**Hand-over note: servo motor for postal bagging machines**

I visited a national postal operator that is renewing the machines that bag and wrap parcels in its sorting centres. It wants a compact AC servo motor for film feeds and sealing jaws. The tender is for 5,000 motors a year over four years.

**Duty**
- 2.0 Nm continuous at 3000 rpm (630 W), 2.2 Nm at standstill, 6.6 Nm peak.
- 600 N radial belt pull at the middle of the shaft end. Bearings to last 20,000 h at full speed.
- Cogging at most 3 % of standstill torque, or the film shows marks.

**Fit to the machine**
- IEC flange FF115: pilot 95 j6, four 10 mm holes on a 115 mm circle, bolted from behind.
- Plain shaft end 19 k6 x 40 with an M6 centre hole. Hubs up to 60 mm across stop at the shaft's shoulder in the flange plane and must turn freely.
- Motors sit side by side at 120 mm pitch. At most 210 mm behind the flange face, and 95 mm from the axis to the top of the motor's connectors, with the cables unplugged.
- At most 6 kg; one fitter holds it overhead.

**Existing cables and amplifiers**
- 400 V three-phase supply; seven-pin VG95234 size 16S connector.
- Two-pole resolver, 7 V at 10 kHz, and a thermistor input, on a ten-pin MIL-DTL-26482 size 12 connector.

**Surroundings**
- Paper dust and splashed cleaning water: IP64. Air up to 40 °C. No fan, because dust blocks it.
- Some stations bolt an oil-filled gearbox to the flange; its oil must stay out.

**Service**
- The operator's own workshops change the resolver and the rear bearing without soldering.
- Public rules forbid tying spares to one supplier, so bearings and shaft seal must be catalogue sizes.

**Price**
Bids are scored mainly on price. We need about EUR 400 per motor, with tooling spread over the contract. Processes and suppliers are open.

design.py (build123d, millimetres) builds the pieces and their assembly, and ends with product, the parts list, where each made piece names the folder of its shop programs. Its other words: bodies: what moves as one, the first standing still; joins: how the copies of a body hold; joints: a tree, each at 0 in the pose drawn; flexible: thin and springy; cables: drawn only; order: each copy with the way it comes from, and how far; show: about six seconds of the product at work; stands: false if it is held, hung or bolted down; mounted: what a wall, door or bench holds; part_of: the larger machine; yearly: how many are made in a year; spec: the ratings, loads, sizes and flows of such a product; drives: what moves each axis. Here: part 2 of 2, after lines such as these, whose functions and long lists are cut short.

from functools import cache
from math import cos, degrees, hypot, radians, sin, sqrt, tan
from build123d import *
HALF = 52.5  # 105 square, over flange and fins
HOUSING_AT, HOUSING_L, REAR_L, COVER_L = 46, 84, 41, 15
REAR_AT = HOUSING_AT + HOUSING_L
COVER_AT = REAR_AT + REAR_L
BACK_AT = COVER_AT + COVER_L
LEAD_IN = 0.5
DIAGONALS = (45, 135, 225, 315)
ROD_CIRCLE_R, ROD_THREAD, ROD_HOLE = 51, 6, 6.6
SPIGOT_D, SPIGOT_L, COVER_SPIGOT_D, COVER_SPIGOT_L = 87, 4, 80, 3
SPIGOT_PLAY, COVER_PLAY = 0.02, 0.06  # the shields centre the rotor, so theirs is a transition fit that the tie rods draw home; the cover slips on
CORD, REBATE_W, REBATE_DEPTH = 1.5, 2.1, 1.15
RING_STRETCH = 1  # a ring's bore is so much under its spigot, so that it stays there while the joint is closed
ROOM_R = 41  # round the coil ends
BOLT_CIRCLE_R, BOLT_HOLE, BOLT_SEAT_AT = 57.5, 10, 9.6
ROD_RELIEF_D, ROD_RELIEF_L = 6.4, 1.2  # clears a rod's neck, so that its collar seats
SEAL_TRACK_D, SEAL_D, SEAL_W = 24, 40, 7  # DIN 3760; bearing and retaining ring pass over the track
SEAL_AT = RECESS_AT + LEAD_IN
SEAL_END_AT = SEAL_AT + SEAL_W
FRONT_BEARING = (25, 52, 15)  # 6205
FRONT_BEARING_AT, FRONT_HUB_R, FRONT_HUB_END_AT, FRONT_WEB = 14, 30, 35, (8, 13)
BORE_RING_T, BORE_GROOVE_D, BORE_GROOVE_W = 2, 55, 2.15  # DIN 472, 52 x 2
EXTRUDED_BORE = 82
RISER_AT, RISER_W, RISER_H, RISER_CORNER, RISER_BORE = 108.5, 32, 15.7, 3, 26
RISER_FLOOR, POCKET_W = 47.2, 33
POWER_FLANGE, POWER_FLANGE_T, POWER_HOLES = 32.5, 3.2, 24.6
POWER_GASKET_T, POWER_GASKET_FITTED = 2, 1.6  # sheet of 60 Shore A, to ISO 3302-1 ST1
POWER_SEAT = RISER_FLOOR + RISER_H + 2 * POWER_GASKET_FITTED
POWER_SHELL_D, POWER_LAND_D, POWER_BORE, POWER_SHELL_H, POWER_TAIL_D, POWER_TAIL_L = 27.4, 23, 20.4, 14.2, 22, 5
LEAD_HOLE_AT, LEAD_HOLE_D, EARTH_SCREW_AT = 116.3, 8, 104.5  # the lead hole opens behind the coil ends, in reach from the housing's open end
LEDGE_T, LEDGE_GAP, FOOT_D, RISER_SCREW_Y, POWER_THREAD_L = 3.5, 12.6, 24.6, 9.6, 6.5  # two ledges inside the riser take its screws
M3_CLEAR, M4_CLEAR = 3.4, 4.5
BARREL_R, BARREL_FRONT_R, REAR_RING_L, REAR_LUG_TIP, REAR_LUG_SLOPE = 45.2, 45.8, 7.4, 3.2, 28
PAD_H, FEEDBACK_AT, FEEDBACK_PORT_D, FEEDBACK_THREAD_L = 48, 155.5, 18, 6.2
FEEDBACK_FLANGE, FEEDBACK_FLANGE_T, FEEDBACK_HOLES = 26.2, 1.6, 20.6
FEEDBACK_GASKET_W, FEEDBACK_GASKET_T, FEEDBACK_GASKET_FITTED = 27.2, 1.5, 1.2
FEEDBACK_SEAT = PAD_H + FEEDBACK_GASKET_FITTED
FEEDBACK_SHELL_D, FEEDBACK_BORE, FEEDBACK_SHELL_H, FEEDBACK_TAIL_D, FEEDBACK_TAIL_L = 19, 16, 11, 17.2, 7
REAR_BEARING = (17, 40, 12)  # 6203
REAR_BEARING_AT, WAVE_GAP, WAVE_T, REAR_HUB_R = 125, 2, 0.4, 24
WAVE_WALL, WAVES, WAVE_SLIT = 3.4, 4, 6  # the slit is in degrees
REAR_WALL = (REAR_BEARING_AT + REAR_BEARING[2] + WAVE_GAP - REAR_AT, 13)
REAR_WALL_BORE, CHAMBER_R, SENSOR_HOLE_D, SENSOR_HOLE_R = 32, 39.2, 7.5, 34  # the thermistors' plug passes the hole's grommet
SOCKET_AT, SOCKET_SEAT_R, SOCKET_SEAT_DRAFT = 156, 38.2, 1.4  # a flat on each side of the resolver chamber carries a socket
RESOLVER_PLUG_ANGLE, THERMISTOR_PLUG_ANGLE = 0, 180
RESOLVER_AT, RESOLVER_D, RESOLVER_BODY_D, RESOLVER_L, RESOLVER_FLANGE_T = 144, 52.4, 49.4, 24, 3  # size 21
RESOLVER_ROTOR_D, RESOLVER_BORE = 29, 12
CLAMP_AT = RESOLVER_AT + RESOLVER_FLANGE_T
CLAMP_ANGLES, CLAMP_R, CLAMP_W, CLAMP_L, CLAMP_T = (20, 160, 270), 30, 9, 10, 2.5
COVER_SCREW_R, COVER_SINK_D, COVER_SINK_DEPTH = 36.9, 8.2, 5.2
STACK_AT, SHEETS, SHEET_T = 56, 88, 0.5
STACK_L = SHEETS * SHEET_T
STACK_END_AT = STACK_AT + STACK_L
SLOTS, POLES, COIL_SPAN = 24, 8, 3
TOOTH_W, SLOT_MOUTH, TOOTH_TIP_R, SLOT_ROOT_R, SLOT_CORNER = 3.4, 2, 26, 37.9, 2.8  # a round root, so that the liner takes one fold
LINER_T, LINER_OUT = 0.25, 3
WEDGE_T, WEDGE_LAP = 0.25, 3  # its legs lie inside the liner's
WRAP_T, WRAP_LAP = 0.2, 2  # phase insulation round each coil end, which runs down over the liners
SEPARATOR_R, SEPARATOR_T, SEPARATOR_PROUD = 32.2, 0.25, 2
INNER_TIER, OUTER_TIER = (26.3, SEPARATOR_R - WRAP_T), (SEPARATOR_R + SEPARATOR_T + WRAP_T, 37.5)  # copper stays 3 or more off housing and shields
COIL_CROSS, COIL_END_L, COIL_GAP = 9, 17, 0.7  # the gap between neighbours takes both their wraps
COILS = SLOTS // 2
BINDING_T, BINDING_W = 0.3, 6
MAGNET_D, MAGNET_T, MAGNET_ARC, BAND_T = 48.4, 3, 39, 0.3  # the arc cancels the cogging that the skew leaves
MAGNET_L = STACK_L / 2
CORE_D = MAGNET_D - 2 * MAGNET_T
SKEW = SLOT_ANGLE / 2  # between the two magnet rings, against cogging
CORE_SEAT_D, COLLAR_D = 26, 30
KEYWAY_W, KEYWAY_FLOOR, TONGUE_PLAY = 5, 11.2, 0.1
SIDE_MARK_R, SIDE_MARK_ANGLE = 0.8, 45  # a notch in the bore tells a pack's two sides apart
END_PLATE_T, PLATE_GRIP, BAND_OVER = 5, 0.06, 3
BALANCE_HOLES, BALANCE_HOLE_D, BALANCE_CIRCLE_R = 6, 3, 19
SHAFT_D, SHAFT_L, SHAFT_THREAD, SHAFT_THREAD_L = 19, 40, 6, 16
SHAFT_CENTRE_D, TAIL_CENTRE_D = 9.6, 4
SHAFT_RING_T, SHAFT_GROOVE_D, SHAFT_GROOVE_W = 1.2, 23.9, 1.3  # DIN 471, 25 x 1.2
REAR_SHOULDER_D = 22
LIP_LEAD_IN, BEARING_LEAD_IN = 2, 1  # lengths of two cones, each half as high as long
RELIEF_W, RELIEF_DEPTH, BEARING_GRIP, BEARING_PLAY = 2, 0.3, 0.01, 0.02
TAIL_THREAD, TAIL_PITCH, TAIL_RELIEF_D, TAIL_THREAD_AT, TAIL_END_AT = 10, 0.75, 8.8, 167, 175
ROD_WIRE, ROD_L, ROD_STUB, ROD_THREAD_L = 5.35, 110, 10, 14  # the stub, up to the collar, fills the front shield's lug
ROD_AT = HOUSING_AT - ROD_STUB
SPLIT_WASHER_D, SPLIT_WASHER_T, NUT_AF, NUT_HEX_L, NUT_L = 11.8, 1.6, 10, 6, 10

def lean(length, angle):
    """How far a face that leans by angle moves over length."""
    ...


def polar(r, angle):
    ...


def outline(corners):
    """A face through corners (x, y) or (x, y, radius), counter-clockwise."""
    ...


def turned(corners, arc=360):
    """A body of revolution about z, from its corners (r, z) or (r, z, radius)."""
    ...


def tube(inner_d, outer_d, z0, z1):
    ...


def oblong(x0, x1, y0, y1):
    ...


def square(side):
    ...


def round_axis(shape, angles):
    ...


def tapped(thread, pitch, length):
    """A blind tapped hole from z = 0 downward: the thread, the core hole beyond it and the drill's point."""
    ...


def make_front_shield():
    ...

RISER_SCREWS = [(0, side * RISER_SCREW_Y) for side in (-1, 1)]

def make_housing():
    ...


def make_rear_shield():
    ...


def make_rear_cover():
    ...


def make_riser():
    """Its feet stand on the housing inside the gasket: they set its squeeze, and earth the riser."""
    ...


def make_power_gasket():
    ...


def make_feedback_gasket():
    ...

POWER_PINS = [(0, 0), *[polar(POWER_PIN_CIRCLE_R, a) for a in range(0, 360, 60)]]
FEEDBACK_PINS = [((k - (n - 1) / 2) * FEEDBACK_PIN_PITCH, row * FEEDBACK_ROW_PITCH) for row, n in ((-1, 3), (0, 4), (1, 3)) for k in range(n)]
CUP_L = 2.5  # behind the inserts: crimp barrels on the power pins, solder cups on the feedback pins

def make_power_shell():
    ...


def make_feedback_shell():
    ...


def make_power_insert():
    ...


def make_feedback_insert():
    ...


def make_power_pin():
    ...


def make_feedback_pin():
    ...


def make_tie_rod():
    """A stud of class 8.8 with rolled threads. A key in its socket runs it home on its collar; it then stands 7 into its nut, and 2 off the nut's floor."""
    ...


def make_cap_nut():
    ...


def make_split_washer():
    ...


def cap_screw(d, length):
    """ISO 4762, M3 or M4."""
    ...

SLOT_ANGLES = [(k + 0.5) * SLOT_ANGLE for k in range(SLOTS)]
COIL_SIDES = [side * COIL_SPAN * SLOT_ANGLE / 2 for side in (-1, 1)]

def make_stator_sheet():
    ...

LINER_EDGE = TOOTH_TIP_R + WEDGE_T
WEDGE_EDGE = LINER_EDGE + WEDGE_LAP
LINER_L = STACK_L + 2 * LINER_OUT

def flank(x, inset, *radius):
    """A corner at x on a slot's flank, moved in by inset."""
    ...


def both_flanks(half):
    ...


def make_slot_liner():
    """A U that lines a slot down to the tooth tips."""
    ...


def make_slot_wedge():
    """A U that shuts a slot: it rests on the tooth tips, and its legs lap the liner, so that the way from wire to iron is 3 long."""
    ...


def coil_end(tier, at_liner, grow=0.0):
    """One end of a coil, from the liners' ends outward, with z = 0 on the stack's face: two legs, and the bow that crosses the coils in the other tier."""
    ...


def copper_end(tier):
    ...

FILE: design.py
def make_coil(tier):
    """One hank of wire, drawn solid. Over its enamel, 0.566, the round wire fills 55 % of the shut slot and under 70 % of the coil's narrowest place."""
    inside = LINER_T + WEDGE_T
    in_slot = both_flanks([flank(LINER_EDGE, inside, WEDGE_T), flank(WEDGE_EDGE, inside), flank(WEDGE_EDGE, LINER_T), flank(SLOT_ROOT_R - LINER_T, LINER_T, SLOT_CORNER - LINER_T)])
    with BuildPart() as coil:
        extrude(round_axis(in_slot, COIL_SIDES), amount=LINER_L / 2)
        with Locations((0, 0, STACK_L / 2)):
            add(copper_end(tier))
        mirror(about=Plane.XY)
    return coil.part


def make_phase_wrap(tier):
    """Shuts one coil end in, from liner to liner: two layers lie between any two phases, and one between copper and frame."""
    cuff, slot = (both_flanks([flank(TOOTH_TIP_R - grow, -grow, WEDGE_T + grow), flank(SLOT_ROOT_R + grow, -grow, SLOT_CORNER + grow)]) for grow in (WRAP_T, 0))
    with BuildPart() as wrap:
        add(coil_end(tier, cuff, WRAP_T))
        extrude(round_axis(Plane.XY.offset(LINER_OUT) * cuff, COIL_SIDES), amount=-WRAP_LAP)
        extrude(round_axis(slot, COIL_SIDES), amount=LINER_OUT, mode=Mode.SUBTRACT)
        add(copper_end(tier), mode=Mode.SUBTRACT)
    return wrap.part


SEPARATOR_ARC, SEPARATOR_W = 358, COIL_END_L - COIL_CROSS + SEPARATOR_PROUD


def make_phase_separator():
    """Lies between the two tiers, and guards the first while the second is drawn in and formed."""
    return turned(oblong(SEPARATOR_R, SEPARATOR_R + SEPARATOR_T, 0, SEPARATOR_W), SEPARATOR_ARC)


def make_coil_binding():
    r = OUTER_TIER[1] + WRAP_T
    return tube(2 * r, 2 * (r + BINDING_T), 0, BINDING_W)


def bead(width, length, height):
    """A sleeved part that lies on the coil ends."""
    with BuildPart() as body:
        Box(width, length, height, align=(Align.CENTER, Align.CENTER, Align.MIN))
        fillet(body.edges().filter_by(Axis.Y), 0.35 * height)
    return body.part


# ======== Rotor

POLE_ANGLES = [360 * k / POLES for k in range(POLES)]
RIB_W, RIB_H = 2, 0.6  # the ribs that place the magnets


@cache
def rotor_sheet_plan():
    """The tongue stands a quarter of a slot pitch off the pole, so that a pack turned over gives the skew."""
    with BuildSketch() as plan:
        Circle(CORE_D / 2)
        with PolarLocations(CORE_D / 2, POLES, 180 / POLES + SKEW / 2):
            RectangleRounded(2 * RIB_H, RIB_W, 0.25)
        Circle((CORE_SEAT_D + 0.04) / 2, mode=Mode.SUBTRACT)
        with PolarLocations(CORE_SEAT_D / 2, 1, SIDE_MARK_ANGLE):
            Circle(SIDE_MARK_R, mode=Mode.SUBTRACT)
        with Locations((KEYWAY_FLOOR + TONGUE_PLAY, 0)):
            RectangleRounded(4, KEYWAY_W - TONGUE_PLAY, 0.4, align=(Align.MIN, Align.CENTER))
    return plan.sketch


def make_rotor_sheet():
    with BuildPart() as sheet:
        extrude(rotor_sheet_plan(), amount=SHEET_T)
    return sheet.part


def make_magnet():
    with BuildPart() as magnet:
        add(round_axis(turned(oblong(CORE_D / 2, MAGNET_D / 2, 0, MAGNET_L), MAGNET_ARC), [-MAGNET_ARC / 2]))
    return magnet.part


def make_rotor_band():
    return tube(MAGNET_D, MAGNET_D + 2 * BAND_T, 0, STACK_L + 2 * BAND_OVER)


def make_end_plate():
    bore, rim, c = (CORE_SEAT_D - PLATE_GRIP) / 2, MAGNET_D / 2, LEAD_IN
    with BuildPart() as plate:
        add(turned([(bore, c), (bore + c, 0), (rim, 0), (rim, END_PLATE_T - c), (rim - c, END_PLATE_T), (bore + c, END_PLATE_T), (bore, END_PLATE_T - c)]))
        with PolarLocations(BALANCE_CIRCLE_R, BALANCE_HOLES):
            Hole(BALANCE_HOLE_D / 2)  # take balancing putty
    return plate.part


COLLAR_END_AT = STACK_AT - END_PLATE_T
CORE_SEAT_END_AT = STACK_END_AT + END_PLATE_T + 1
FRONT_SHOULDER_AT = FRONT_BEARING_AT + FRONT_BEARING[2]
# Ground seats: diameter, from, to
SHAFT_SEATS = [(SHAFT_D + BEARING_GRIP, -SHAFT_L, 0), (SEAL_TRACK_D, 0, SEAL_END_AT), (FRONT_BEARING[0] + BEARING_GRIP, SEAL_END_AT, FRONT_SHOULDER_AT),
               (CORE_SEAT_D, COLLAR_END_AT, CORE_SEAT_END_AT), (REAR_BEARING[0] + BEARING_GRIP, REAR_BEARING_AT, RESOLVER_AT),
               (RESOLVER_BORE - BEARING_GRIP, RESOLVER_AT, TAIL_THREAD_AT - RELIEF_W)]
# Grooves: diameter, from, to; a relief for the wheel at each shoulder, the ring groove and the thread's run-out
SHAFT_GROOVES = [(SHAFT_D - 2 * RELIEF_DEPTH, -RELIEF_W, 0),
                 (SHAFT_GROOVE_D, FRONT_BEARING_AT - SHAFT_GROOVE_W, FRONT_BEARING_AT),
                 (FRONT_BEARING[0] - 2 * RELIEF_DEPTH, FRONT_SHOULDER_AT - RELIEF_W, FRONT_SHOULDER_AT),
                 (CORE_SEAT_D - 2 * RELIEF_DEPTH, COLLAR_END_AT, COLLAR_END_AT + RELIEF_W / 2),
                 (REAR_BEARING[0] - 2 * RELIEF_DEPTH, REAR_BEARING_AT, REAR_BEARING_AT + RELIEF_W),
                 (RESOLVER_BORE - 2 * RELIEF_DEPTH, RESOLVER_AT, RESOLVER_AT + RELIEF_W),
                 (TAIL_RELIEF_D, TAIL_THREAD_AT - RELIEF_W, TAIL_THREAD_AT)]


def shaft_corners(stock=0.0):
    """The shaft's outline (r, z) from the drive end to the tail, with stock on the ground seats."""
    end, track, front, core, rear, resolver = (d / 2 + stock for d, _, _ in SHAFT_SEATS)
    c, tail_at = LEAD_IN, SHAFT_SEATS[-1][2]
    collar, s2, tail = COLLAR_D / 2, REAR_SHOULDER_D / 2, TAIL_THREAD / 2
    return [(end - 1 - stock, -SHAFT_L), (end, 1 + stock - SHAFT_L), (end, 0), (track - LIP_LEAD_IN / 2, 0), (track, LIP_LEAD_IN), (track, SEAL_END_AT),
            (front, SEAL_END_AT + BEARING_LEAD_IN), (front, FRONT_SHOULDER_AT), (collar - c, FRONT_SHOULDER_AT), (collar, FRONT_SHOULDER_AT + c),
            (collar, COLLAR_END_AT), (core, COLLAR_END_AT), (core, CORE_SEAT_END_AT - c - stock), (core - c - stock, CORE_SEAT_END_AT),
            (s2, CORE_SEAT_END_AT), (s2, REAR_BEARING_AT), (rear, REAR_BEARING_AT), (rear, RESOLVER_AT - c - stock), (rear - c - stock, RESOLVER_AT), (resolver, RESOLVER_AT),
            (resolver, tail_at - c - stock), (resolver - c - stock, tail_at), (tail, tail_at), (tail, TAIL_END_AT - 0.7), (tail - 0.7, TAIL_END_AT)]


def make_shaft():
    with BuildPart() as shaft:
        add(turned([(0, -SHAFT_L), *shaft_corners(), (0, TAIL_END_AT)]))
        for d, z0, z1 in SHAFT_GROOVES:
            add(tube(d, COLLAR_D + 2, z0, z1), mode=Mode.SUBTRACT)
        with BuildSketch(Plane.YZ.offset(KEYWAY_FLOOR)):
            SlotArc(Edge.make_line((0, STACK_AT), (0, CORE_SEAT_END_AT + KEYWAY_W)), KEYWAY_W)
        extrude(amount=KEYWAY_W, mode=Mode.SUBTRACT)
        with Locations(Plane((0, 0, -SHAFT_L), z_dir=(0, 0, -1))):
            add(tapped(SHAFT_THREAD, 1, SHAFT_THREAD_L), mode=Mode.SUBTRACT)
        add(turned([(0, -SHAFT_L), (SHAFT_CENTRE_D / 2, -SHAFT_L), (0, lean(SHAFT_CENTRE_D / 2, 60) - SHAFT_L)]), mode=Mode.SUBTRACT)
        add(turned([(0, TAIL_END_AT - lean(TAIL_CENTRE_D / 2, 60)), (TAIL_CENTRE_D / 2, TAIL_END_AT), (0, TAIL_END_AT)]), mode=Mode.SUBTRACT)
    return shaft.part


# ======== Bearings, rings and seals (bought)

def bearing_rings(bore, outside, width):
    """Inner and outer ring; the balls are drawn with the outer one, as a ridge in the inner one's raceway."""
    split_r, c = (bore + 0.32 * (outside - bore)) / 2, 0.3
    race = [(split_r, 0), (split_r, 0.35 * width), (split_r - 0.8, 0.38 * width, 0.5), (split_r - 0.8, 0.62 * width, 0.5), (split_r, 0.65 * width), (split_r, width)]
    outer = [(outside / 2 - c, 0), (outside / 2, c), (outside / 2, width - c), (outside / 2 - c, width)]
    return turned([(bore / 2, 0), *race, (bore / 2, width)]), turned(outer + race[::-1])


def retaining_ring(seat_d, width, lug, thickness, way):
    """DIN 471 (way 1, on a shaft) or DIN 472 (way -1, in a bore): widest opposite its gap, with two eyes."""
    r = seat_d / 2
    with BuildPart() as ring:
        with BuildSketch():
            seat, free = (0, r), (-way * 0.25 * width, r + way * 0.75 * width)
            for (x, radius), mode in zip((free, seat)[::way], (Mode.ADD, Mode.SUBTRACT)):
                with Locations((x, 0)):
                    Circle(radius, mode=mode)
            gap = degrees(0.8 * lug / r)
            eyes = [polar(r + way * (lug / 2 + 0.3), side * gap * 1.3) for side in (-1, 1)]
            with Locations(*eyes):
                Circle(lug / 2)
                Circle(1, mode=Mode.SUBTRACT)
            add(outline([(0, 0), polar(2 * r, -0.75 * gap), polar(2 * r, 0.75 * gap)]), mode=Mode.SUBTRACT)
        extrude(amount=thickness)
    return ring.part


def make_wave_spring():
    """A slit ring that clings in its bore; the slit takes up its growth. Pressed from 3.4 to 2 at 73 N/mm, it puts 100 N on the bearings, at 1000 MPa."""
    rise, outer = (WAVE_GAP - WAVE_T) / 2 + 0.1, (REAR_BEARING[1] + BEARING_PLAY) / 2
    angles = [WAVE_SLIT / 2 + (360 - WAVE_SLIT) * k / 48 for k in range(49)]
    rims = [Edge.make_spline([(*polar(r, a), rise * cos(radians(WAVES * a)) - WAVE_T / 2) for a in angles]) for r in (outer - WAVE_WALL, outer)]
    with BuildPart() as spring:
        add(Solid.extrude(Face.make_surface_from_curves(*rims), (0, 0, WAVE_T)))
    return spring.part


def make_shaft_seal():
    """The lip points outward, toward the gearbox oil; the rubber jacket is 0.25 over its bore."""
    r, lip = (SEAL_D + 0.25) / 2, SEAL_TRACK_D / 2 - 0.15
    return turned([(r, 0), (r, SEAL_W - 0.5), (r - 0.5, SEAL_W), (lip + 0.8, SEAL_W), (lip + 0.9, 3), (lip, 1.8), (lip + 1, 0.8), (lip + 2.6, 0.8), (lip + 2.4, SEAL_W - 1.6),
                   (r - 1.6, SEAL_W - 1.6), (r - 1.6, 0)])


def o_ring(spigot_d, play=SPIGOT_PLAY):
    """As it sits, stretched on its spigot."""
    with BuildPart() as ring:
        Torus((spigot_d - play + CORD) / 2 - 0.05, CORD / 2)
    return ring.part


def bush(hole, length):
    """A silicone sleeve with a collar and a barb, which keeps leads off the edges of a hole."""
    r, wall = hole / 2, 1
    return turned([(r - wall, -length - 0.8), (r - 0.2, -length - 0.8), (r + 0.4, -length), (r + 0.1, -length), (r + 0.1, 0), (r + 1, 0), (r + 1, wall), (r - wall, wall)])


# ======== Resolver, plugs and earth lug

def make_resolver_stator():
    r = RESOLVER_ROTOR_D / 2 + 0.3
    return turned([(r, 0), (RESOLVER_D / 2 - 0.3, 0), (RESOLVER_D / 2, 0.3), (RESOLVER_D / 2, RESOLVER_FLANGE_T), (RESOLVER_BODY_D / 2, RESOLVER_FLANGE_T),
                   (RESOLVER_BODY_D / 2, RESOLVER_L), (r, RESOLVER_L)])


def make_resolver_rotor():
    return tube(RESOLVER_BORE, RESOLVER_ROTOR_D, 0, RESOLVER_L)


def make_resolver_nut():
    """ISO 4035 M10 x 0.75."""
    with BuildPart() as nut:
        with BuildSketch():
            RegularPolygon(8, 6, major_radius=False)
        extrude(amount=5)
        add(turned([(TAIL_THREAD / 2, 0), (8, 0), (9.3, 1), (9.3, 4), (8, 5), (TAIL_THREAD / 2, 5)]), mode=Mode.INTERSECT)
    return nut.part


CLAMP_CORNERS = [(*c, 1.5) for c in oblong(-CLAMP_L / 2, CLAMP_L / 2, -CLAMP_W / 2, CLAMP_W / 2)]


def make_resolver_clamp():
    with BuildPart() as clamp:
        extrude(outline(CLAMP_CORNERS), amount=CLAMP_T)
        Hole(M3_CLEAR / 2)
    return clamp.part


PLUG_PITCH, PLUG_T, PLUG_L, PLUG_PLAY, PLUG_BARB = 1.25, 2.8, 7, 0.05, 0.35
SOCKET_L, SOCKET_DEPTH, SOCKET_WALL, RESOLVER_WAYS, THERMISTOR_WAYS = 8, 4.5, 0.6, 6, 2
SOCKET_T = PLUG_T + 2 * (PLUG_PLAY + SOCKET_WALL)


def plug_body(ways, play=0.0):
    """A plug from its nose at z = 0. One cut corner keys it, and a barb with a ramp latches it."""
    x, y = PLUG_T / 2 + play, (ways - 1) * PLUG_PITCH / 2 + 1.5 + play
    with BuildPart(mode=Mode.PRIVATE) as body:
        extrude(outline([(-x, -y), (x, -y), (x, y - 0.8), (x - 0.8, y), (-x, y)]), amount=PLUG_L)
        extrude(Plane.XZ * outline([(-x, 1 - play), (-x, 3 + play), (-x - PLUG_BARB, 3 + play), (-x - PLUG_BARB, 2.5)]), amount=0.8 + play, both=True)
    return body.part


def make_plug(ways):
    with BuildPart() as plug:
        add(plug_body(ways))
        chamfer(plug.edges().group_by(Axis.Z)[0], 0.3)
    return plug.part


def make_socket(ways):
    with BuildPart() as socket:
        Box(SOCKET_T, (ways - 1) * PLUG_PITCH + 3 + SOCKET_T - PLUG_T, SOCKET_L, align=(Align.CENTER, Align.CENTER, Align.MIN))
        with Locations((0, 0, SOCKET_L - SOCKET_DEPTH)):
            add(plug_body(ways, PLUG_PLAY), mode=Mode.SUBTRACT)
    return socket.part


LUG_T, LUG_REACH, LUG_H, LUG_ANGLE = 0.8, 5.4, 5.5, 180


def make_earth_lug():
    """A toothed ring terminal with its crimp barrel bent upright."""
    with BuildPart() as lug:
        with BuildSketch():
            Circle(3)
            Rectangle(LUG_REACH - 1.4, 2.6, align=(Align.MIN, Align.CENTER))
            Circle(1.6, mode=Mode.SUBTRACT)
        extrude(amount=LUG_T)
        with Locations((LUG_REACH - 1.4, 0, 0)):
            Box(LUG_T, 2.6, 4, align=(Align.MAX, Align.CENTER, Align.MIN))
        with Locations((LUG_REACH, 0, 2)):
            Cylinder(1.7, LUG_H - 2, align=(Align.CENTER, Align.CENTER, Align.MIN))
    return lug.part


# ======== Assembly: the axis runs along x, from the flange face to the rear

def on_axis(at, angle=0, r=0, over=False):
    """The place of a round piece at a station, turned about the axis, moved out along its own x, and perhaps turned over."""
    return Location(Plane((at, 0, HALF), x_dir=(0, 1, 0), z_dir=(1, 0, 0))) * Rot(0, 0, angle) * Pos(r, 0, 0) * Rot(180 * over, 0, 0)


def on_top(at, high, x=0, y=0):
    """The place of an upright piece, high above the axis."""
    return Location((at + x, y, HALF + high))


def on_flat(angle, out=0.0):
    """The place of a socket on its drafted flat, or of what stands out further along it."""
    return on_axis(SOCKET_AT, angle, SOCKET_SEAT_R) * Rot(0, SOCKET_SEAT_DRAFT, 0) * Pos(-SOCKET_T / 2, 0, out)


COIL_ANGLES = [360 * k / COILS for k in range(COILS)]  # even ones lie in the outer tier, odd ones in the inner
COIL_FRONT_AT, COIL_REAR_AT = STACK_AT - COIL_END_L, STACK_END_AT + COIL_END_L
OUTER_R, INNER_R = sum(OUTER_TIER) / 2, sum(INNER_TIER) / 2
THERMISTOR_ANGLES = (180, 240, 300)  # on a coil of V, U and W, none of them the first of its phase
STAR_ANGLE, BEAD_L, BEAD_H, BEAD_AT = 0, 8, 3, COIL_REAR_AT + WRAP_T
STACK_FACES = ((STACK_AT, True), (STACK_END_AT, False))  # station, and whether what stands there is turned over
MAGNET_PLACES = [(STACK_AT + ring * MAGNET_L, a + (0.5 - ring) * SKEW) for ring in (0, 1) for a in POLE_ANGLES]  # north and south in turn, like poles in line
NUT_AT = REAR_AT + REAR_RING_L
COVER_WASHER_AT, COVER_WASHER_T = BACK_AT - COVER_SINK_DEPTH, 1
POWER_SQUEEZE, FEEDBACK_SQUEEZE = (POWER_GASKET_T - POWER_GASKET_FITTED) / 2, (FEEDBACK_GASKET_T - FEEDBACK_GASKET_FITTED) / 2

if __name__ == "__main__":
    stator_sheet, rotor_sheet, liner, wedge = make_stator_sheet(), make_rotor_sheet(), make_slot_liner(), make_slot_wedge()
    outer_coil, inner_coil, separator, binding = make_coil(OUTER_TIER), make_coil(INNER_TIER), make_phase_separator(), make_coil_binding()
    outer_wrap, inner_wrap, thermistor = make_phase_wrap(OUTER_TIER), make_phase_wrap(INNER_TIER), bead(3.5, BEAD_L, BEAD_H)
    magnet, south_magnet = make_magnet(), make_magnet()
    end_plate, clamp, power_gasket = make_end_plate(), make_resolver_clamp(), make_power_gasket()
    tie_rod, cap_nut, split_washer, body_ring = make_tie_rod(), make_cap_nut(), make_split_washer(), o_ring(SPIGOT_D)
    power_pin, feedback_pin = make_power_pin(), make_feedback_pin()
    front_inner, front_outer = bearing_rings(*FRONT_BEARING)
    rear_inner, rear_outer = bearing_rings(*REAR_BEARING)
    power_screw, short_screw, cover_screw, cover_washer = cap_screw(3, 10), cap_screw(3, 8), cap_screw(4, 20), tube(4.2, 8, 0, COVER_WASHER_T)
    assembly = Compound(children=[
        on_axis(0) * make_front_shield(),  # Front shield-1
        on_axis(HOUSING_AT) * make_housing(),  # Housing-1
        on_axis(REAR_AT) * make_rear_shield(),  # Rear shield-1
        on_axis(COVER_AT) * make_rear_cover(),  # Rear cover-1
        *[on_axis(ROD_AT, a, ROD_CIRCLE_R) * tie_rod for a in DIAGONALS],  # Tie rod
        *[on_axis(NUT_AT, a, ROD_CIRCLE_R) * Rot(0, 0, -a - 25) * split_washer for a in DIAGONALS],  # Split washer
        *[on_axis(NUT_AT + SPLIT_WASHER_T, a, ROD_CIRCLE_R) * Rot(0, 0, 10) * cap_nut for a in DIAGONALS],  # Cap nut
        *[on_axis(COVER_WASHER_AT, a, COVER_SCREW_R) * cover_washer for a in DIAGONALS],  # Sealing washer
        *[on_axis(COVER_WASHER_AT + COVER_WASHER_T, a, COVER_SCREW_R) * cover_screw for a in DIAGONALS],  # Cover screw
        *[on_axis(at) * body_ring for at in (HOUSING_AT + REBATE_DEPTH / 2, REAR_AT - REBATE_DEPTH / 2)],  # Housing O-ring
        on_axis(COVER_AT - REBATE_DEPTH / 2) * o_ring(COVER_SPIGOT_D, COVER_PLAY),  # Cover O-ring-1
        *[on_axis(STACK_AT + k * SHEET_T) * stator_sheet for k in range(SHEETS)],  # Stator sheet
        *[on_axis(STACK_AT - LINER_OUT, a) * liner for a in SLOT_ANGLES],  # Slot liner
        *[on_axis(STACK_AT - LINER_OUT, a) * wedge for a in SLOT_ANGLES],  # Slot wedge
        *[on_axis(STACK_AT + STACK_L / 2, a) * outer_coil for a in COIL_ANGLES[0::2]],  # Outer coil
        *[on_axis(STACK_AT + STACK_L / 2, a) * inner_coil for a in COIL_ANGLES[1::2]],  # Inner coil
        *[on_axis(at, a, over=over) * outer_wrap for at, over in STACK_FACES for a in COIL_ANGLES[0::2]],  # Outer phase wrap
        *[on_axis(at, a, over=over) * inner_wrap for at, over in STACK_FACES for a in COIL_ANGLES[1::2]],  # Inner phase wrap
        *[on_axis(at, 270) * separator for at in (COIL_FRONT_AT - SEPARATOR_PROUD, STACK_END_AT + COIL_CROSS)],  # Phase separator
        *[on_axis(at) * binding for at in (STACK_AT - COIL_CROSS - BINDING_W, STACK_END_AT + COIL_CROSS)],  # Coil binding
        *[on_axis(BEAD_AT, a, OUTER_R) * thermistor for a in THERMISTOR_ANGLES],  # Thermistor
        on_axis(BEAD_AT, STAR_ANGLE, OUTER_R) * bead(4, BEAD_L, BEAD_H + 1),  # Star splice-1
        on_axis(0) * make_shaft(),  # Shaft-1
        *[on_axis(STACK_AT + (k + (k >= SHEETS / 2)) * SHEET_T, over=k >= SHEETS / 2) * rotor_sheet for k in range(SHEETS)],  # Rotor sheet
        *[on_axis(*place) * magnet for place in MAGNET_PLACES[0::2]],  # Magnet
        *[on_axis(*place) * south_magnet for place in MAGNET_PLACES[1::2]],  # South magnet
        on_axis(STACK_AT, over=True) * end_plate,  # Rotor end plate-1
        on_axis(STACK_END_AT) * end_plate,  # Rotor end plate-2
        on_axis(STACK_AT - BAND_OVER) * make_rotor_band(),  # Rotor band-1
        on_axis(FRONT_BEARING_AT) * front_inner,  # Front bearing inner ring-1
        on_axis(FRONT_BEARING_AT) * front_outer,  # Front bearing outer ring-1
        on_axis(REAR_BEARING_AT) * rear_inner,  # Rear bearing inner ring-1
        on_axis(REAR_BEARING_AT) * rear_outer,  # Rear bearing outer ring-1
        on_axis(FRONT_BEARING_AT - SHAFT_RING_T) * retaining_ring(SHAFT_GROOVE_D, 3, 4.4, SHAFT_RING_T, 1),  # Shaft retaining ring-1
        on_axis(FRONT_SHOULDER_AT, 90) * retaining_ring(BORE_GROOVE_D, 4.7, 5, BORE_RING_T, -1),  # Bore retaining ring-1
        on_axis(REAR_AT + REAR_WALL[0] - WAVE_GAP / 2) * make_wave_spring(),  # Wave spring-1
        on_axis(SEAL_AT) * make_shaft_seal(),  # Shaft seal-1
        on_axis(RESOLVER_AT) * make_resolver_stator(),  # Resolver stator-1
        on_axis(RESOLVER_AT) * make_resolver_rotor(),  # Resolver rotor-1
        on_axis(RESOLVER_AT + RESOLVER_L) * make_resolver_nut(),  # Resolver nut-1
        *[on_axis(CLAMP_AT, a, CLAMP_R) * clamp for a in CLAMP_ANGLES],  # Resolver clamp
        *[on_axis(CLAMP_AT + CLAMP_T, a, CLAMP_R) * short_screw for a in CLAMP_ANGLES],  # Clamp screw
        on_flat(RESOLVER_PLUG_ANGLE) * make_socket(RESOLVER_WAYS),  # Resolver socket-1
        on_flat(RESOLVER_PLUG_ANGLE, SOCKET_L - SOCKET_DEPTH) * make_plug(RESOLVER_WAYS),  # Resolver plug-1
        on_flat(THERMISTOR_PLUG_ANGLE) * make_socket(THERMISTOR_WAYS),  # Thermistor socket-1

        on_flat(THERMISTOR_PLUG_ANGLE, SOCKET_L - SOCKET_DEPTH) * make_plug(THERMISTOR_WAYS),  # Thermistor plug-1
        on_axis(REAR_AT + REAR_WALL[0], 90, SENSOR_HOLE_R, over=True) * bush(SENSOR_HOLE_D, REAR_WALL[1] - REAR_WALL[0]),  # Sensor lead grommet-1
        on_top(LEAD_HOLE_AT, RISER_FLOOR) * bush(LEAD_HOLE_D, RISER_FLOOR - EXTRUDED_BORE / 2 + 0.4),  # Power lead grommet-1
        on_top(EARTH_SCREW_AT, RISER_FLOOR) * Rot(0, 0, LUG_ANGLE) * make_earth_lug(),  # Earth lug-1
        on_top(EARTH_SCREW_AT, RISER_FLOOR + LUG_T) * cap_screw(3, 6),  # Earth screw-1
        *[on_top(RISER_AT, high - POWER_SQUEEZE) * power_gasket for high in (RISER_FLOOR, POWER_SEAT - POWER_GASKET_FITTED)],  # Riser gasket
        on_top(RISER_AT, RISER_FLOOR + POWER_GASKET_FITTED) * make_riser(),  # Riser-1
        *[on_top(RISER_AT, RISER_FLOOR + LEDGE_T, *p) * short_screw for p in RISER_SCREWS],  # Riser screw
        on_top(RISER_AT, POWER_SEAT) * make_power_shell(),  # Power receptacle-1
        on_top(RISER_AT, POWER_SEAT) * make_power_insert(),  # Power insert-1
        *[on_top(RISER_AT, POWER_SEAT, *p) * power_pin for p in POWER_PINS],  # Power pin
        *[on_top(RISER_AT, POWER_SEAT + POWER_FLANGE_T, *p) * power_screw for p in square(POWER_HOLES)],  # Power screw
        on_top(FEEDBACK_AT, PAD_H - FEEDBACK_SQUEEZE) * make_feedback_gasket(),  # Feedback gasket-1
        on_top(FEEDBACK_AT, FEEDBACK_SEAT) * make_feedback_shell(),  # Feedback receptacle-1
        on_top(FEEDBACK_AT, FEEDBACK_SEAT) * make_feedback_insert(),  # Feedback insert-1
        *[on_top(FEEDBACK_AT, FEEDBACK_SEAT, *p) * feedback_pin for p in FEEDBACK_PINS],  # Feedback pin
        *[on_top(FEEDBACK_AT, FEEDBACK_SEAT + FEEDBACK_FLANGE_T, *p) * short_screw for p in square(FEEDBACK_HOLES)],  # Feedback screw
    ])


# ======== Wiring

FRONT, REAR, UP, DOWN = [-1, 0, 0], [1, 0, 0], [0, 0, 1], [0, 0, -1]


def spot(at, y, high, heading):
    return ["frame", [at, y, HALF + high], list(heading)]


def round_spot(at, r, angle, along=0, way=0):
    """A point of a lead on a circle round the axis, heading along the axis and round it."""
    return spot(at, *polar(r, angle), (along, *polar(way, angle + 90)))


def lead(d, colour, *through):
    return {"d": d, "finish": f"{colour} plastic", "through": list(through)}


def power_cup(k):
    return spot(RISER_AT + POWER_PINS[k][0], POWER_PINS[k][1], POWER_SEAT - POWER_TAIL_L - CUP_L, DOWN)


def feedback_cup(k):
    return spot(FEEDBACK_AT + FEEDBACK_PINS[k][0], FEEDBACK_PINS[k][1], FEEDBACK_SEAT - FEEDBACK_TAIL_L - CUP_L, UP)


def tier_r(angle):
    return INNER_R if round(angle * COILS / 360) % 2 else OUTER_R


def coil_link(angle, lift, colour):
    """From the finish of one coil to the start of the next of its phase, a quarter turn on."""
    r0, r1, at = tier_r(angle), tier_r(angle + 90), COIL_REAR_AT + lift
    return lead(1, colour, round_spot(COIL_REAR_AT, r0, angle + 14, along=1), round_spot(at, r0, angle + 14 + degrees(lift / r0), way=1),
                round_spot(at, (r0 + r1) / 2, angle + 45, way=1), round_spot(at, r1, angle + 76 - degrees(lift / r1), way=1), round_spot(COIL_REAR_AT, r1, angle + 76, along=-1))


def riser_turn(r, high, angles, way):
    """Slack, laid round the riser's bore, so that the receptacle can be lifted out to be wired."""
    return [spot(RISER_AT + polar(r, a)[0], polar(r, a)[1], RISER_FLOOR + high, (*polar(way, a + 90), 0)) for a in angles]


def plug_way(angle, ways, n, out, heading):
    """Where lead n meets a socket's back (out 0) or its plug's."""
    return ["frame", list((on_flat(angle, out) * Pos(0, (n - (ways - 1) / 2) * PLUG_PITCH)).position), heading]


def across_plug(angle, ways, n, at, r, heading):
    """A point of lead n in the flat bow that leaves a socket or plug."""
    return ["frame", list((on_axis(at, angle, r) * Pos(0, (n - (ways - 1) / 2) * PLUG_PITCH)).position), list(heading)]


def pigtail(angle, ways, n, k, colour):
    """From a socket to its pin: soldered on at the bench, and passed through the port with the socket."""
    way, at = (1 if angle < 90 else -1), FEEDBACK_AT + 6 - n
    return lead(0.9, colour, plug_way(angle, ways, n, 0, FRONT), across_plug(angle, ways, n, SOCKET_AT - 4, SLACK_R + 4, (0, *polar(-1, angle))),
                across_plug(angle, ways, n, SOCKET_AT - 1, SLACK_R, REAR), *[round_spot(at, SLACK_R, angle + way * a, way=way) for a in (30, 60)], feedback_cup(k))


def resolver_lead(n, colour):
    """From the resolver's back to its plug, with slack, so that it can be turned to its zero."""
    back, plug, angle = RESOLVER_AT + RESOLVER_L, (RESOLVER_PLUG_ANGLE, RESOLVER_WAYS, n), RESOLVER_PLUG_ANGLE - 70 + 3 * n
    return lead(0.9, colour, round_spot(back, 20, angle, along=1), round_spot(back + 7, 25 - n, angle + 30, way=1),
                across_plug(*plug, back + 6, SLACK_R + 2, (0, *polar(1, RESOLVER_PLUG_ANGLE))), plug_way(*plug, PLUG_BACK, FRONT))


def bead_end(angle, side, way):
    return round_spot(BEAD_AT + BEAD_H / 2, OUTER_R + 1, angle + side * degrees(BEAD_L / 2 / OUTER_R), way=way)


def thermistor_link(a, b):
    """From bead to bead, outside the coil links."""
    return lead(SLEEVED_D, "white", bead_end(a, 1, 1), *[round_spot(BEAD_AT + BEAD_H / 2, SENSOR_LANE_R, angle, way=1) for angle in (a + 18, b - 18)], bead_end(b, -1, 1))


def thermistor_lead(n, first):
    """From an end of the chain round outside the coil links and behind the phase leads, through the grommet, to the plug."""
    wall, y, plug = REAR_AT + REAR_WALL[0], (0.5 - n) * 1.4, (THERMISTOR_PLUG_ANGLE, THERMISTOR_WAYS, n)
    lane = [round_spot(BEAD_AT + 3.5 + 1.4 * n, SENSOR_LANE_R, angle, way=-1) for angle in range(first - 25, 125, -30)]
    return lead(SLEEVED_D, "white", bead_end(first, -1, -1), *lane, round_spot(REAR_AT - 3 + 1.4 * n, SENSOR_LANE_R - 1, 105, along=0.7, way=-0.7),
                spot(wall - 3, y, SENSOR_HOLE_R, REAR), spot(CLAMP_AT - 2, y, SENSOR_HOLE_R, REAR), round_spot(FEEDBACK_AT - 2 + 1.4 * n, SLACK_R - 2, 115, along=0.5, way=0.85),
                round_spot(FEEDBACK_AT + 9 + 1.4 * n, SLACK_R - 2, 155, along=0.6, way=0.8),
                across_plug(*plug, SOCKET_AT + PLUG_BACK + 6, SLACK_R + 2, (0, *polar(1, THERMISTOR_PLUG_ANGLE))), plug_way(*plug, PLUG_BACK, FRONT))


def phase_lead(k, colour, side, slack_r, r):
    """From its pin round the riser, down through the grommet, to the rear face of its first coil; to an inner coil it goes over the separator's edge."""
    way, at, y = -side or 1, LEAD_HOLE_AT + 1.7, 1.4 * side
    over = [spot(COIL_REAR_AT + SEPARATOR_PROUD + 1, y, SEPARATOR_R, DOWN)] if r < SEPARATOR_R else []
    landing = (-0.9, 0, -0.45) if over else (-0.5, 0.6 * side, -0.6)
    return lead(LEAD_D, colour, power_cup(k), *riser_turn(slack_r, 7.6, [way * a for a in (170, 240, 300)], way), spot(at, y, RISER_FLOOR + 1.5, DOWN), spot(at, y, ROOM_R - 1, DOWN),
                *over, spot(COIL_REAR_AT, *polar(r, 90 - 11 * side), landing))


PHASES = ((60, "red"), (90, "yellow"), (120, "blue"))  # the first coil of U, V and W
RESOLVER_LEADS = ((1, "red"), (2, "white"), (5, "black"), (6, "yellow"), (8, "blue"), (9, "green"))
THERMISTOR_PINS = (0, 7)
LEAD_D, SLEEVED_D, SLACK_R, SENSOR_LANE_R = 1.3, 1.2, 28.4, 38.8
PLUG_BACK = SOCKET_L - SOCKET_DEPTH + PLUG_L
LUG_X, LUG_Y = polar(LUG_REACH, LUG_ANGLE)
cables = [
    phase_lead(5, "red", 1, 11.6, OUTER_R), phase_lead(0, "yellow", 0, 8.8, INNER_TIER[0] + 1), phase_lead(3, "blue", -1, 10.2, OUTER_R),
    # The earth lead is green and yellow
    lead(LEAD_D, "green", power_cup(2), *riser_turn(10.2, 9, (10,), -1), *riser_turn(10.2, 10.5, (-60, -130), -1), spot(EARTH_SCREW_AT + LUG_X, LUG_Y, RISER_FLOOR + LUG_H, DOWN)),
    *[coil_link(first + 90 * k, 4.5 + 1.2 * phase, colour) for phase, (first, colour) in enumerate(PHASES) for k in range(3)],
    *[lead(1, colour, round_spot(COIL_REAR_AT, INNER_R, STAR_ANGLE - 30 * way, along=1), round_spot(COIL_REAR_AT + 4, INNER_R + 2, STAR_ANGLE - 22 * way, way=way),
           round_spot(BEAD_AT + 2.5, OUTER_R, STAR_ANGLE - 6.5 * way, way=way)) for way, colour in ((1, "red"), (-1, "blue"))],
    lead(1, "yellow", round_spot(COIL_REAR_AT, OUTER_R, STAR_ANGLE + 14, along=1), round_spot(COIL_REAR_AT + 7, OUTER_R, STAR_ANGLE + 7.5, way=-1),
         round_spot(BEAD_AT + BEAD_H + 1, OUTER_R, STAR_ANGLE + 1, along=-1)),
    *[resolver_lead(n, colour) for n, (_, colour) in enumerate(RESOLVER_LEADS)],
    *[pigtail(RESOLVER_PLUG_ANGLE, RESOLVER_WAYS, n, k, colour) for n, (k, colour) in enumerate(RESOLVER_LEADS)],
    *[thermistor_link(a, b) for a, b in zip(THERMISTOR_ANGLES, THERMISTOR_ANGLES[1:])],
    thermistor_lead(0, THERMISTOR_ANGLES[0]), thermistor_lead(1, THERMISTOR_ANGLES[-1]),
    *[pigtail(THERMISTOR_PLUG_ANGLE, THERMISTOR_WAYS, n, k, "white") for n, k in enumerate(THERMISTOR_PINS)],
]


def copies(name, count):
    return [f"{name}-{k + 1}" for k in range(count)]


def put(names, way, travel):
    return {"put": [names] if isinstance(names, str) else names, "from": list(way), "travel": travel}


def wound(name):
    return {"put": [name], "in_place": "wound"}


def coil_in(slot):
    """The coil that has a side in a slot."""
    k = (slot + 2) // 2 % COILS if slot % 2 == 0 else (slot - 1) // 2
    return f"{'Inner' if k % 2 else 'Outer'} coil-{k // 2 + 1}"


def stacked(sheets):
    return [{"put": sheets[:1]}, *[put(name, REAR, 2) for name in sheets[1:]]]


def tier_steps(tier):
    """A tier's hanks are drawn in from the bore, their wedges follow them, and their ends are wrapped and pushed back."""
    wedges = [f"Slot wedge-{k + 1}" for k in range(SLOTS) if coil_in(k).startswith(tier)]
    return [*[wound(name) for name in copies(f"{tier} coil", COILS // 2)], put(wedges, REAR, 70), *[wound(name) for name in copies(f"{tier} phase wrap", COILS)]]


def rear_wrap(angle):
    """The wrap on the rear end of the outer coil at an angle."""
    return f"Outer phase wrap-{COILS // 2 + COIL_ANGLES.index(angle) // 2 + 1}"


STATOR_SHEETS, ROTOR_SHEETS, THERMISTORS = copies("Stator sheet", SHEETS), copies("Rotor sheet", SHEETS), copies("Thermistor", len(THERMISTOR_ANGLES))
MAGNETS = [name for pair in zip(copies("Magnet", POLES), copies("South magnet", POLES)) for name in pair]
BLACK, OLIVE = "#2a2a2d paint", "#857a5e paint"  # the receptacles' olive is a conductive plating
POWER = "VG95234 16S-1P box-mount receptacle, 7 crimp pins, 13 A 500 V"
FEEDBACK = "MIL-DTL-26482 02A 12-10P box-mount receptacle, 10 pins, 7.5 A"
RESOLVER = "frameless resolver size 21, 2 poles, 7 V 10 kHz, ratio 0.5"
WIRE = "enamelled copper wire 0.5 mm grade 2 class H, 100 turns"
WRAP = "aramid paper insulating tape 0.1 class H, half lapped"
MAGNET = f"NdFeB N38SH arc magnet R24.2 x R21.2 x 22, {MAGNET_ARC} degrees, nickel plated, magnetised radially"
CONNECTOR = "of a keyed wire-to-wire connector, pitch 1.25, 1 A 125 V, 105 C"

product = {
    "name": "AC servo motor, 105 mm frame, 2 Nm, 3000 rpm",
    "yearly": 5000,
    "pieces": {
        "Front shield": {"folder": "front_shield", "material": "aluminium A356", "finish": BLACK,
                         "threads": [{"male": False, "d": ROD_THREAD, "pitch": 1, "from": [*polar(ROD_CIRCLE_R, a), HOUSING_AT - ROD_RELIEF_L], "to": [*polar(ROD_CIRCLE_R, a), ROD_AT + 1]} for a in DIAGONALS]},
        "Housing": {"folder": "housing", "material": "aluminium 6063-T6", "finish": BLACK},
        "Rear shield": {"folder": "rear_shield", "material": "aluminium A356", "finish": BLACK},
        "Rear cover": {"folder": "rear_cover", "material": "aluminium A380", "finish": BLACK},
        "Riser": {"folder": "riser", "material": "aluminium A380", "finish": BLACK},
        "Tie rod": {"folder": "tie_rod", "material": "bolt steel 23MnB4", "finish": "blackened steel",
                    "threads": [{"male": True, "d": ROD_THREAD, "pitch": 1, "from": [0, 0, z0], "to": [0, 0, z1]} for z0, z1 in ((0, ROD_STUB - 1), (ROD_L - ROD_THREAD_L, ROD_L))]},
        "Shaft": {"folder": "shaft", "material": "steel C45", "finish": "steel"},
        # Both sheets are fully annealed strip to EN 10106, with C-5 insulation on both faces
        "Stator sheet": {"folder": "stator_sheet", "material": "electrical steel M400-50A", "finish": "steel"},
        "Rotor sheet": {"folder": "rotor_sheet", "material": "electrical steel M400-50A", "finish": "steel"},
        "Rotor end plate": {"folder": "rotor_end_plate", "material": "aluminium 6061-T6", "finish": "aluminium"},
        "Slot liner": {"folder": "slot_liner", "material": "PET", "finish": "white plastic"},
        "Slot wedge": {"folder": "slot_wedge", "material": "PET", "finish": "white plastic", "flexible": True},
        "Phase separator": {"folder": "phase_separator", "material": "PET", "finish": "white plastic"},
        "Resolver clamp": {"folder": "resolver_clamp", "material": "mild steel S235", "finish": "zinc steel"},
        "Riser gasket": {"folder": "riser_gasket", "material": "rubber NBR", "finish": "black rubber"},
        "Feedback gasket": {"folder": "feedback_gasket", "material": "rubber NBR", "finish": "black rubber"},
        # Only the wire and the tapes are bought: the maker winds them in place, and each coil is drawn as a solid
        "Outer coil": {"bought": f"{WIRE}, ends formed outward", "material": "copper", "finish": "copper", "grams": 35},
        "Inner coil": {"bought": f"{WIRE}, ends formed inward", "material": "copper", "finish": "copper", "grams": 34},
        "Outer phase wrap": {"bought": f"{WRAP}, on an outer coil end", "material": "card", "finish": "#e6dcc0 plastic", "grams": 0.3},
        "Inner phase wrap": {"bought": f"{WRAP}, on an inner coil end", "material": "card", "finish": "#e6dcc0 plastic", "grams": 0.3},
        "Coil binding": {"bought": "glass fibre lacing tape 6 x 0.3", "material": "fabric", "finish": "white plastic", "grams": 1},
        "Thermistor": {"bought": "bead of a triple PTC thermistor DIN 44082, 130 C, with reinforced insulation: double sleeves on beads and leads, tested at 4 kV", "finish": "black plastic", "grams": 0.2},
        "Star splice": {"bought": "insulated crimp splice terminal 1.5 mm2", "finish": "red plastic", "grams": 0.4},
        "Magnet": {"bought": f"{MAGNET}, north pole outward", "finish": "chrome", "grams": 7.7},
        "South magnet": {"bought": f"{MAGNET}, south pole outward, marked", "finish": "chrome", "grams": 7.7},
        "Rotor band": {"bought": "resin-impregnated glass banding tape 0.3", "material": "fabric", "finish": "#c9b36a plastic", "grams": 4},
        # Both bearings are shielded, greased for life and of clearance C3
        "Front bearing inner ring": {"bought": "BEARING 6205", "grams": 38},
        "Front bearing outer ring": {"bought": "BEARING 6205", "grams": 90},
        "Rear bearing inner ring": {"bought": "BEARING 6203", "grams": 19},
        "Rear bearing outer ring": {"bought": "BEARING 6203", "grams": 46},
        "Shaft retaining ring": {"bought": "circlip DIN 471 25 x 1.2", "material": "spring steel", "finish": "blackened steel", "flexible": True},
        "Bore retaining ring": {"bought": "circlip DIN 472 52 x 2", "material": "spring steel", "finish": "blackened steel", "flexible": True},
        "Wave spring": {"bought": "gap-type wave spring for a bore of 40, flat wire 3.4 x 0.4, four waves, free height 3.4, 100 N at 2", "material": "spring steel", "finish": "blackened steel", "flexible": True},
        "Shaft seal": {"bought": "radial shaft seal DIN 3760 A 24 x 40 x 7 FKM", "material": "rubber FKM", "finish": "#4a3328 rubber", "grams": 10},
        "Housing O-ring": {"bought": f"ORING {SPIGOT_D - RING_STRETCH}x{CORD}", "material": "rubber NBR"},
        "Cover O-ring": {"bought": f"ORING {COVER_SPIGOT_D - RING_STRETCH}x{CORD}", "material": "rubber NBR"},
        "Resolver stator": {"bought": RESOLVER, "finish": "steel", "grams": 170},
        "Resolver rotor": {"bought": RESOLVER, "finish": "steel", "grams": 70},
        "Resolver nut": {"bought": "ISO4035 M10x0.75"},
        "Resolver socket": {"bought": f"6-way socket {CONNECTOR}", "material": "PA6", "finish": "white plastic", "grams": 0.4},
        "Resolver plug": {"bought": f"6-way plug {CONNECTOR}", "material": "PA6", "finish": "white plastic", "grams": 0.3},
        "Thermistor socket": {"bought": f"2-way socket {CONNECTOR}", "material": "PA6", "finish": "white plastic", "grams": 0.2},
        "Thermistor plug": {"bought": f"2-way plug {CONNECTOR}", "material": "PA6", "finish": "white plastic", "grams": 0.1},
        "Power receptacle": {"bought": POWER, "material": "aluminium 6061-T6", "finish": OLIVE, "grams": 15},
        "Power insert": {"bought": POWER, "finish": "black plastic", "grams": 5},
        "Power pin": {"bought": POWER, "material": "brass C360", "finish": "silver", "grams": 0.5},
        "Feedback receptacle": {"bought": FEEDBACK, "material": "aluminium 6061-T6", "finish": OLIVE, "grams": 6},
        "Feedback insert": {"bought": FEEDBACK, "finish": "black plastic", "grams": 3},
        "Feedback pin": {"bought": FEEDBACK, "material": "brass C360", "finish": "gold", "grams": 0.2},
        "Power lead grommet": {"bought": "silicone grommet, hole 8, bore 6", "material": "silicone", "finish": "black rubber"},
        "Sensor lead grommet": {"bought": "silicone grommet, hole 7.5, bore 5.5", "material": "silicone", "finish": "black rubber"},
        "Earth lug": {"bought": "toothed ring terminal M3, 1.5 mm2, bent 90 degrees", "material": "copper", "finish": "tin"},
        "Cap nut": {"bought": "self-locking cap nut M6, flat top", "material": "steel C45", "finish": "blackened steel",
                    "threads": [{"male": False, "d": ROD_THREAD, "pitch": 1, "from": [0, 0, 0], "to": [0, 0, NUT_L - 1]}]},
        "Split washer": {"bought": "spring lock washer DIN 127 M6", "material": "spring steel", "finish": "blackened steel"},
        "Sealing washer": {"bought": "sealing washer DIN 7603 A 4 x 8 x 1", "material": "aluminium 1050-H14", "finish": "aluminium"},
        "Cover screw": {"bought": "ISO4762 M4x20", "finish": "blackened steel"},
        "Power screw": {"bought": "ISO4762 M3x10", "finish": "blackened steel"},
        "Riser screw": {"bought": "ISO4762 M3x8"},
        "Feedback screw": {"bought": "ISO4762 M3x8", "finish": "blackened steel"},
        "Clamp screw": {"bought": "ISO4762 M3x8"},
        "Earth screw": {"bought": "ISO4762 M3x6"},
    },
    "bodies": {
        "frame": ["Front shield-1"],
        "rotor": ["Shaft-1", *ROTOR_SHEETS, *MAGNETS, *copies("Rotor end plate", 2), "Rotor band-1", "Front bearing inner ring-1", "Rear bearing inner ring-1",
                  "Shaft retaining ring-1", "Resolver rotor-1", "Resolver nut-1"],
    },
    "joins": [
        *[[a, b, "weld"] for a, b in zip(STATOR_SHEETS, STATOR_SHEETS[1:])],  # laser seams along the notches in the back
        [STATOR_SHEETS[SHEETS // 2], "Housing-1", "press"],
        *[[f"Slot liner-{k + 1}", other, "glue"] for k in range(SLOTS) for other in (STATOR_SHEETS[SHEETS // 2], coil_in(k))],
        *[[f"Slot wedge-{k + 1}", coil_in(k), "glue"] for k in range(SLOTS)],
        *[[f"{tier} phase wrap-{k + 1}", f"{tier} coil-{k % (COILS // 2) + 1}", "glue"] for tier in ("Outer", "Inner") for k in range(COILS)],
        *[[f"Phase separator-{end + 1}", f"Outer phase wrap-{end * COILS // 2 + 1}", "glue"] for end in (0, 1)],
        *[[binding, coil, "tie"] for binding in copies("Coil binding", 2) for coil in copies("Outer coil", COILS // 2)],  # over their wraps
        *[[f"Coil binding-{k // (COILS // 2) + 1}", f"Outer phase wrap-{k + 1}", "glue"] for k in range(COILS)],
        *[[name, rear_wrap(a), "glue"] for name, a in zip((*THERMISTORS, "Star splice-1"), (*THERMISTOR_ANGLES, STAR_ANGLE))],
        *[[a, b, "glue"] for a, b in zip(ROTOR_SHEETS, ROTOR_SHEETS[1:])],  # dots of adhesive, put on as the die stacks them into packs
        [ROTOR_SHEETS[SHEETS // 2], "Shaft-1", "glue"], ["Rotor end plate-1", ROTOR_SHEETS[0], "glue"], ["Rotor end plate-2", ROTOR_SHEETS[-1], "glue"],
        *[[name, ROTOR_SHEETS[SHEETS // 4 + k // POLES * SHEETS // 2], "glue"] for k, name in enumerate(MAGNETS)],
        *[["Rotor band-1", name, "glue"] for name in (*MAGNETS, *copies("Rotor end plate", 2))],
        *[[name, "Shaft-1", "press"] for name in (*copies("Rotor end plate", 2), "Front bearing inner ring-1", "Rear bearing inner ring-1")],
        ["Resolver nut-1", "Shaft-1", "glue"],  # threadlocker; the tie rods and all screws get it too, but are listed by their threads alone
        ["Shaft retaining ring-1", "Shaft-1", "snap"], ["Bore retaining ring-1", "Front shield-1", "snap"],
        ["Shaft seal-1", "Front shield-1", "press"], ["Power lead grommet-1", "Housing-1", "press"], ["Sensor lead grommet-1", "Rear shield-1", "press"],
        *[[f"{name} socket-1", "Rear shield-1", "glue"] for name in ("Resolver", "Thermistor")],
        *[[f"{name} plug-1", f"{name} socket-1", "snap"] for name in ("Resolver", "Thermistor")],
    ],
    "joints": [{"name": "shaft", "type": "hinge", "on": "frame", "moves": "rotor", "at": [FRONT_BEARING_AT + FRONT_BEARING[2] / 2, 0, HALF], "axis": [1, 0, 0]}],
    # 400 turns a phase at an air-gap field of 0.8 T give 1.7 Nm/A and 310 V at 3000 rpm: 2.0 Nm at 1.2 A, 2.2 Nm at stall, 6.6 Nm at 3.9 A.
    "drives": [{"joint": "shaft", "by": [STATOR_SHEETS[SHEETS // 4], "Magnet-1"], "rated": 2.0, "peak": 6.6, "speed": 18000, "brake": False}],
    # Power: 400 V three-phase from the amplifier in its cabinet, 1.3 A at stall and 3.9 A at peak, on 13 A pins and 0.5 mm2 leads.
    #   U, V and W go to the first coil of each phase; links join its four coils; the three tails meet in the star splice. Earth goes to its own lug on the housing.
    # Resolver: 7 V, 10 kHz, 50 mA from the amplifier on one pair; sine and cosine return on two more. All six pass the resolver's plug.
    # Thermistors: the amplifier's 5 V, 1 mA overheat input, on one pair and its own plug, through three beads in series, one on each phase.
    #   Their double sleeves and the phase wraps part them from the winding. The fuses, stop button and contactor are in the cabinet.
    "cables": cables,
    "order": [
        {"group": "stator", "steps": [
            *stacked(STATOR_SHEETS), put(copies("Slot liner", SLOTS), REAR, 55),  # stacked on a mandrel, by their noses, and welded
            *tier_steps("Outer"), put("Phase separator-1", FRONT, 15), put("Phase separator-2", REAR, 15), *tier_steps("Inner"),
            put([*THERMISTORS, "Star splice-1"], REAR, 10), *[wound(name) for name in copies("Coil binding", 2)]]},
        # The stator goes in with its key in the groove and its leads pointing ahead; the phase leads then go up through the grommet from the open rear end
        {"group": "wound housing", "steps": [{"put": ["Housing-1"]}, put("@stator", FRONT, 85), put("Power lead grommet-1", UP, 20)]},
        {"group": "front pack", "steps": stacked(ROTOR_SHEETS[:SHEETS // 2])}, {"group": "rear pack", "steps": stacked(ROTOR_SHEETS[SHEETS // 2:])},
        {"group": "rotor", "steps": [
            {"put": ["Shaft-1"]}, *[put(name, REAR, 130) for name in ("Rotor end plate-1", "@front pack", "@rear pack")],
            *[put(name, (0, *polar(1, angle)), 10) for name, (_, angle) in zip(MAGNETS, MAGNET_PLACES)],
            put("Rotor end plate-2", REAR, 80), wound("Rotor band-1"),
            # Once the band is cured and the rotor balanced, the shaft stands with its drive end on the anvil, and a sleeve presses on the inner ring alone
            put(["Rear bearing inner ring-1", "Rear bearing outer ring-1"], REAR, 55)]},
        {"group": "rear end", "steps": [{"put": ["Rear shield-1"]}, put("Wave spring-1", FRONT, 20), put("Sensor lead grommet-1", FRONT, 20), put("Housing O-ring-2", FRONT, 10)]},
        {"group": "cover", "steps": [{"put": ["Rear cover-1"]}, put("Cover O-ring-1", FRONT, 10)]},
        {"put": ["Front shield-1"]}, put("Housing O-ring-1", REAR, 10),
        put(["Front bearing inner ring-1", "Front bearing outer ring-1"], REAR, 45), put("Bore retaining ring-1", REAR, 30),
        put("@rotor", REAR, 95),  # the ram bears on the resolver's shoulder, clear of the rear bearing; a sleeve through the seal's seat backs the front inner ring
        put("Shaft retaining ring-1", FRONT, 60),  # over a thimble
        put(copies("Tie rod", 4), REAR, 15), put("@wound housing", REAR, 140),
        put("@rear end", REAR, 55),  # the thermistors' plug is passed through the grommet while the shield still stands off
        put(copies("Split washer", 4), REAR, 40), put(copies("Cap nut", 4), REAR, 40),  # crosswise, to 6 Nm
        put("Earth lug-1", UP, 15), put("Earth screw-1", UP, 20),
        put("Riser gasket-1", UP, 15), put("Riser-1", UP, 15), put(copies("Riser screw", 2), UP, 30), put("Riser gasket-2", UP, 10),
        put(["Power receptacle-1", "Power insert-1", *copies("Power pin", len(POWER_PINS))], UP, 15), put(copies("Power screw", 4), UP, 30),  # the pins are crimped on beforehand
        put(["Resolver stator-1", "Resolver rotor-1"], REAR, 35), put("Resolver nut-1", REAR, 12),
        put(copies("Resolver clamp", 3), REAR, 30), put(copies("Clamp screw", 3), REAR, 40),
        put("Feedback gasket-1", UP, 10), put(["Feedback receptacle-1", "Feedback insert-1", *copies("Feedback pin", len(FEEDBACK_PINS))], UP, 15),
        put(copies("Feedback screw", 4), UP, 25),
        *[put(f"{name} {half}-1", (1, *polar(lean(1, SOCKET_SEAT_DRAFT), angle)), 20)
          for name, angle in (("Resolver", RESOLVER_PLUG_ANGLE), ("Thermistor", THERMISTOR_PLUG_ANGLE)) for half in ("socket", "plug")],
        put("@cover", REAR, 15), put(copies("Sealing washer", 4), REAR, 10), put(copies("Cover screw", 4), REAR, 30),
        put("Shaft seal-1", FRONT, 50),
    ],
    "show": [{"move": {"shaft": 200}, "seconds": 1}, {"move": {"shaft": 400}, "seconds": 1}, {"move": {"shaft": 0}, "seconds": 1.2},
             {"move": {"shaft": 1440}, "seconds": 2.8, "steady": True}],
    "stands": False, "mounted": ["Front shield-1"], "part_of": "packaging machine",
    "spec": {"size": [SHAFT_L + BACK_AT, 2 * HALF, 136], "grams": 5000, "volts": 400, "watts": 630, "ip": 64,
             "mates": [["Front shield-1", f"PCD {2 * BOLT_CIRCLE_R:.0f}"], ["Shaft-1", "M6"]],
             "loads": [{"on": "Shaft-1", "newtons": 600, "way": DOWN, "at": [-SHAFT_L / 2, 0, HALF]}, {"joint": "shaft", "newton_metres": 6.6}]},
}
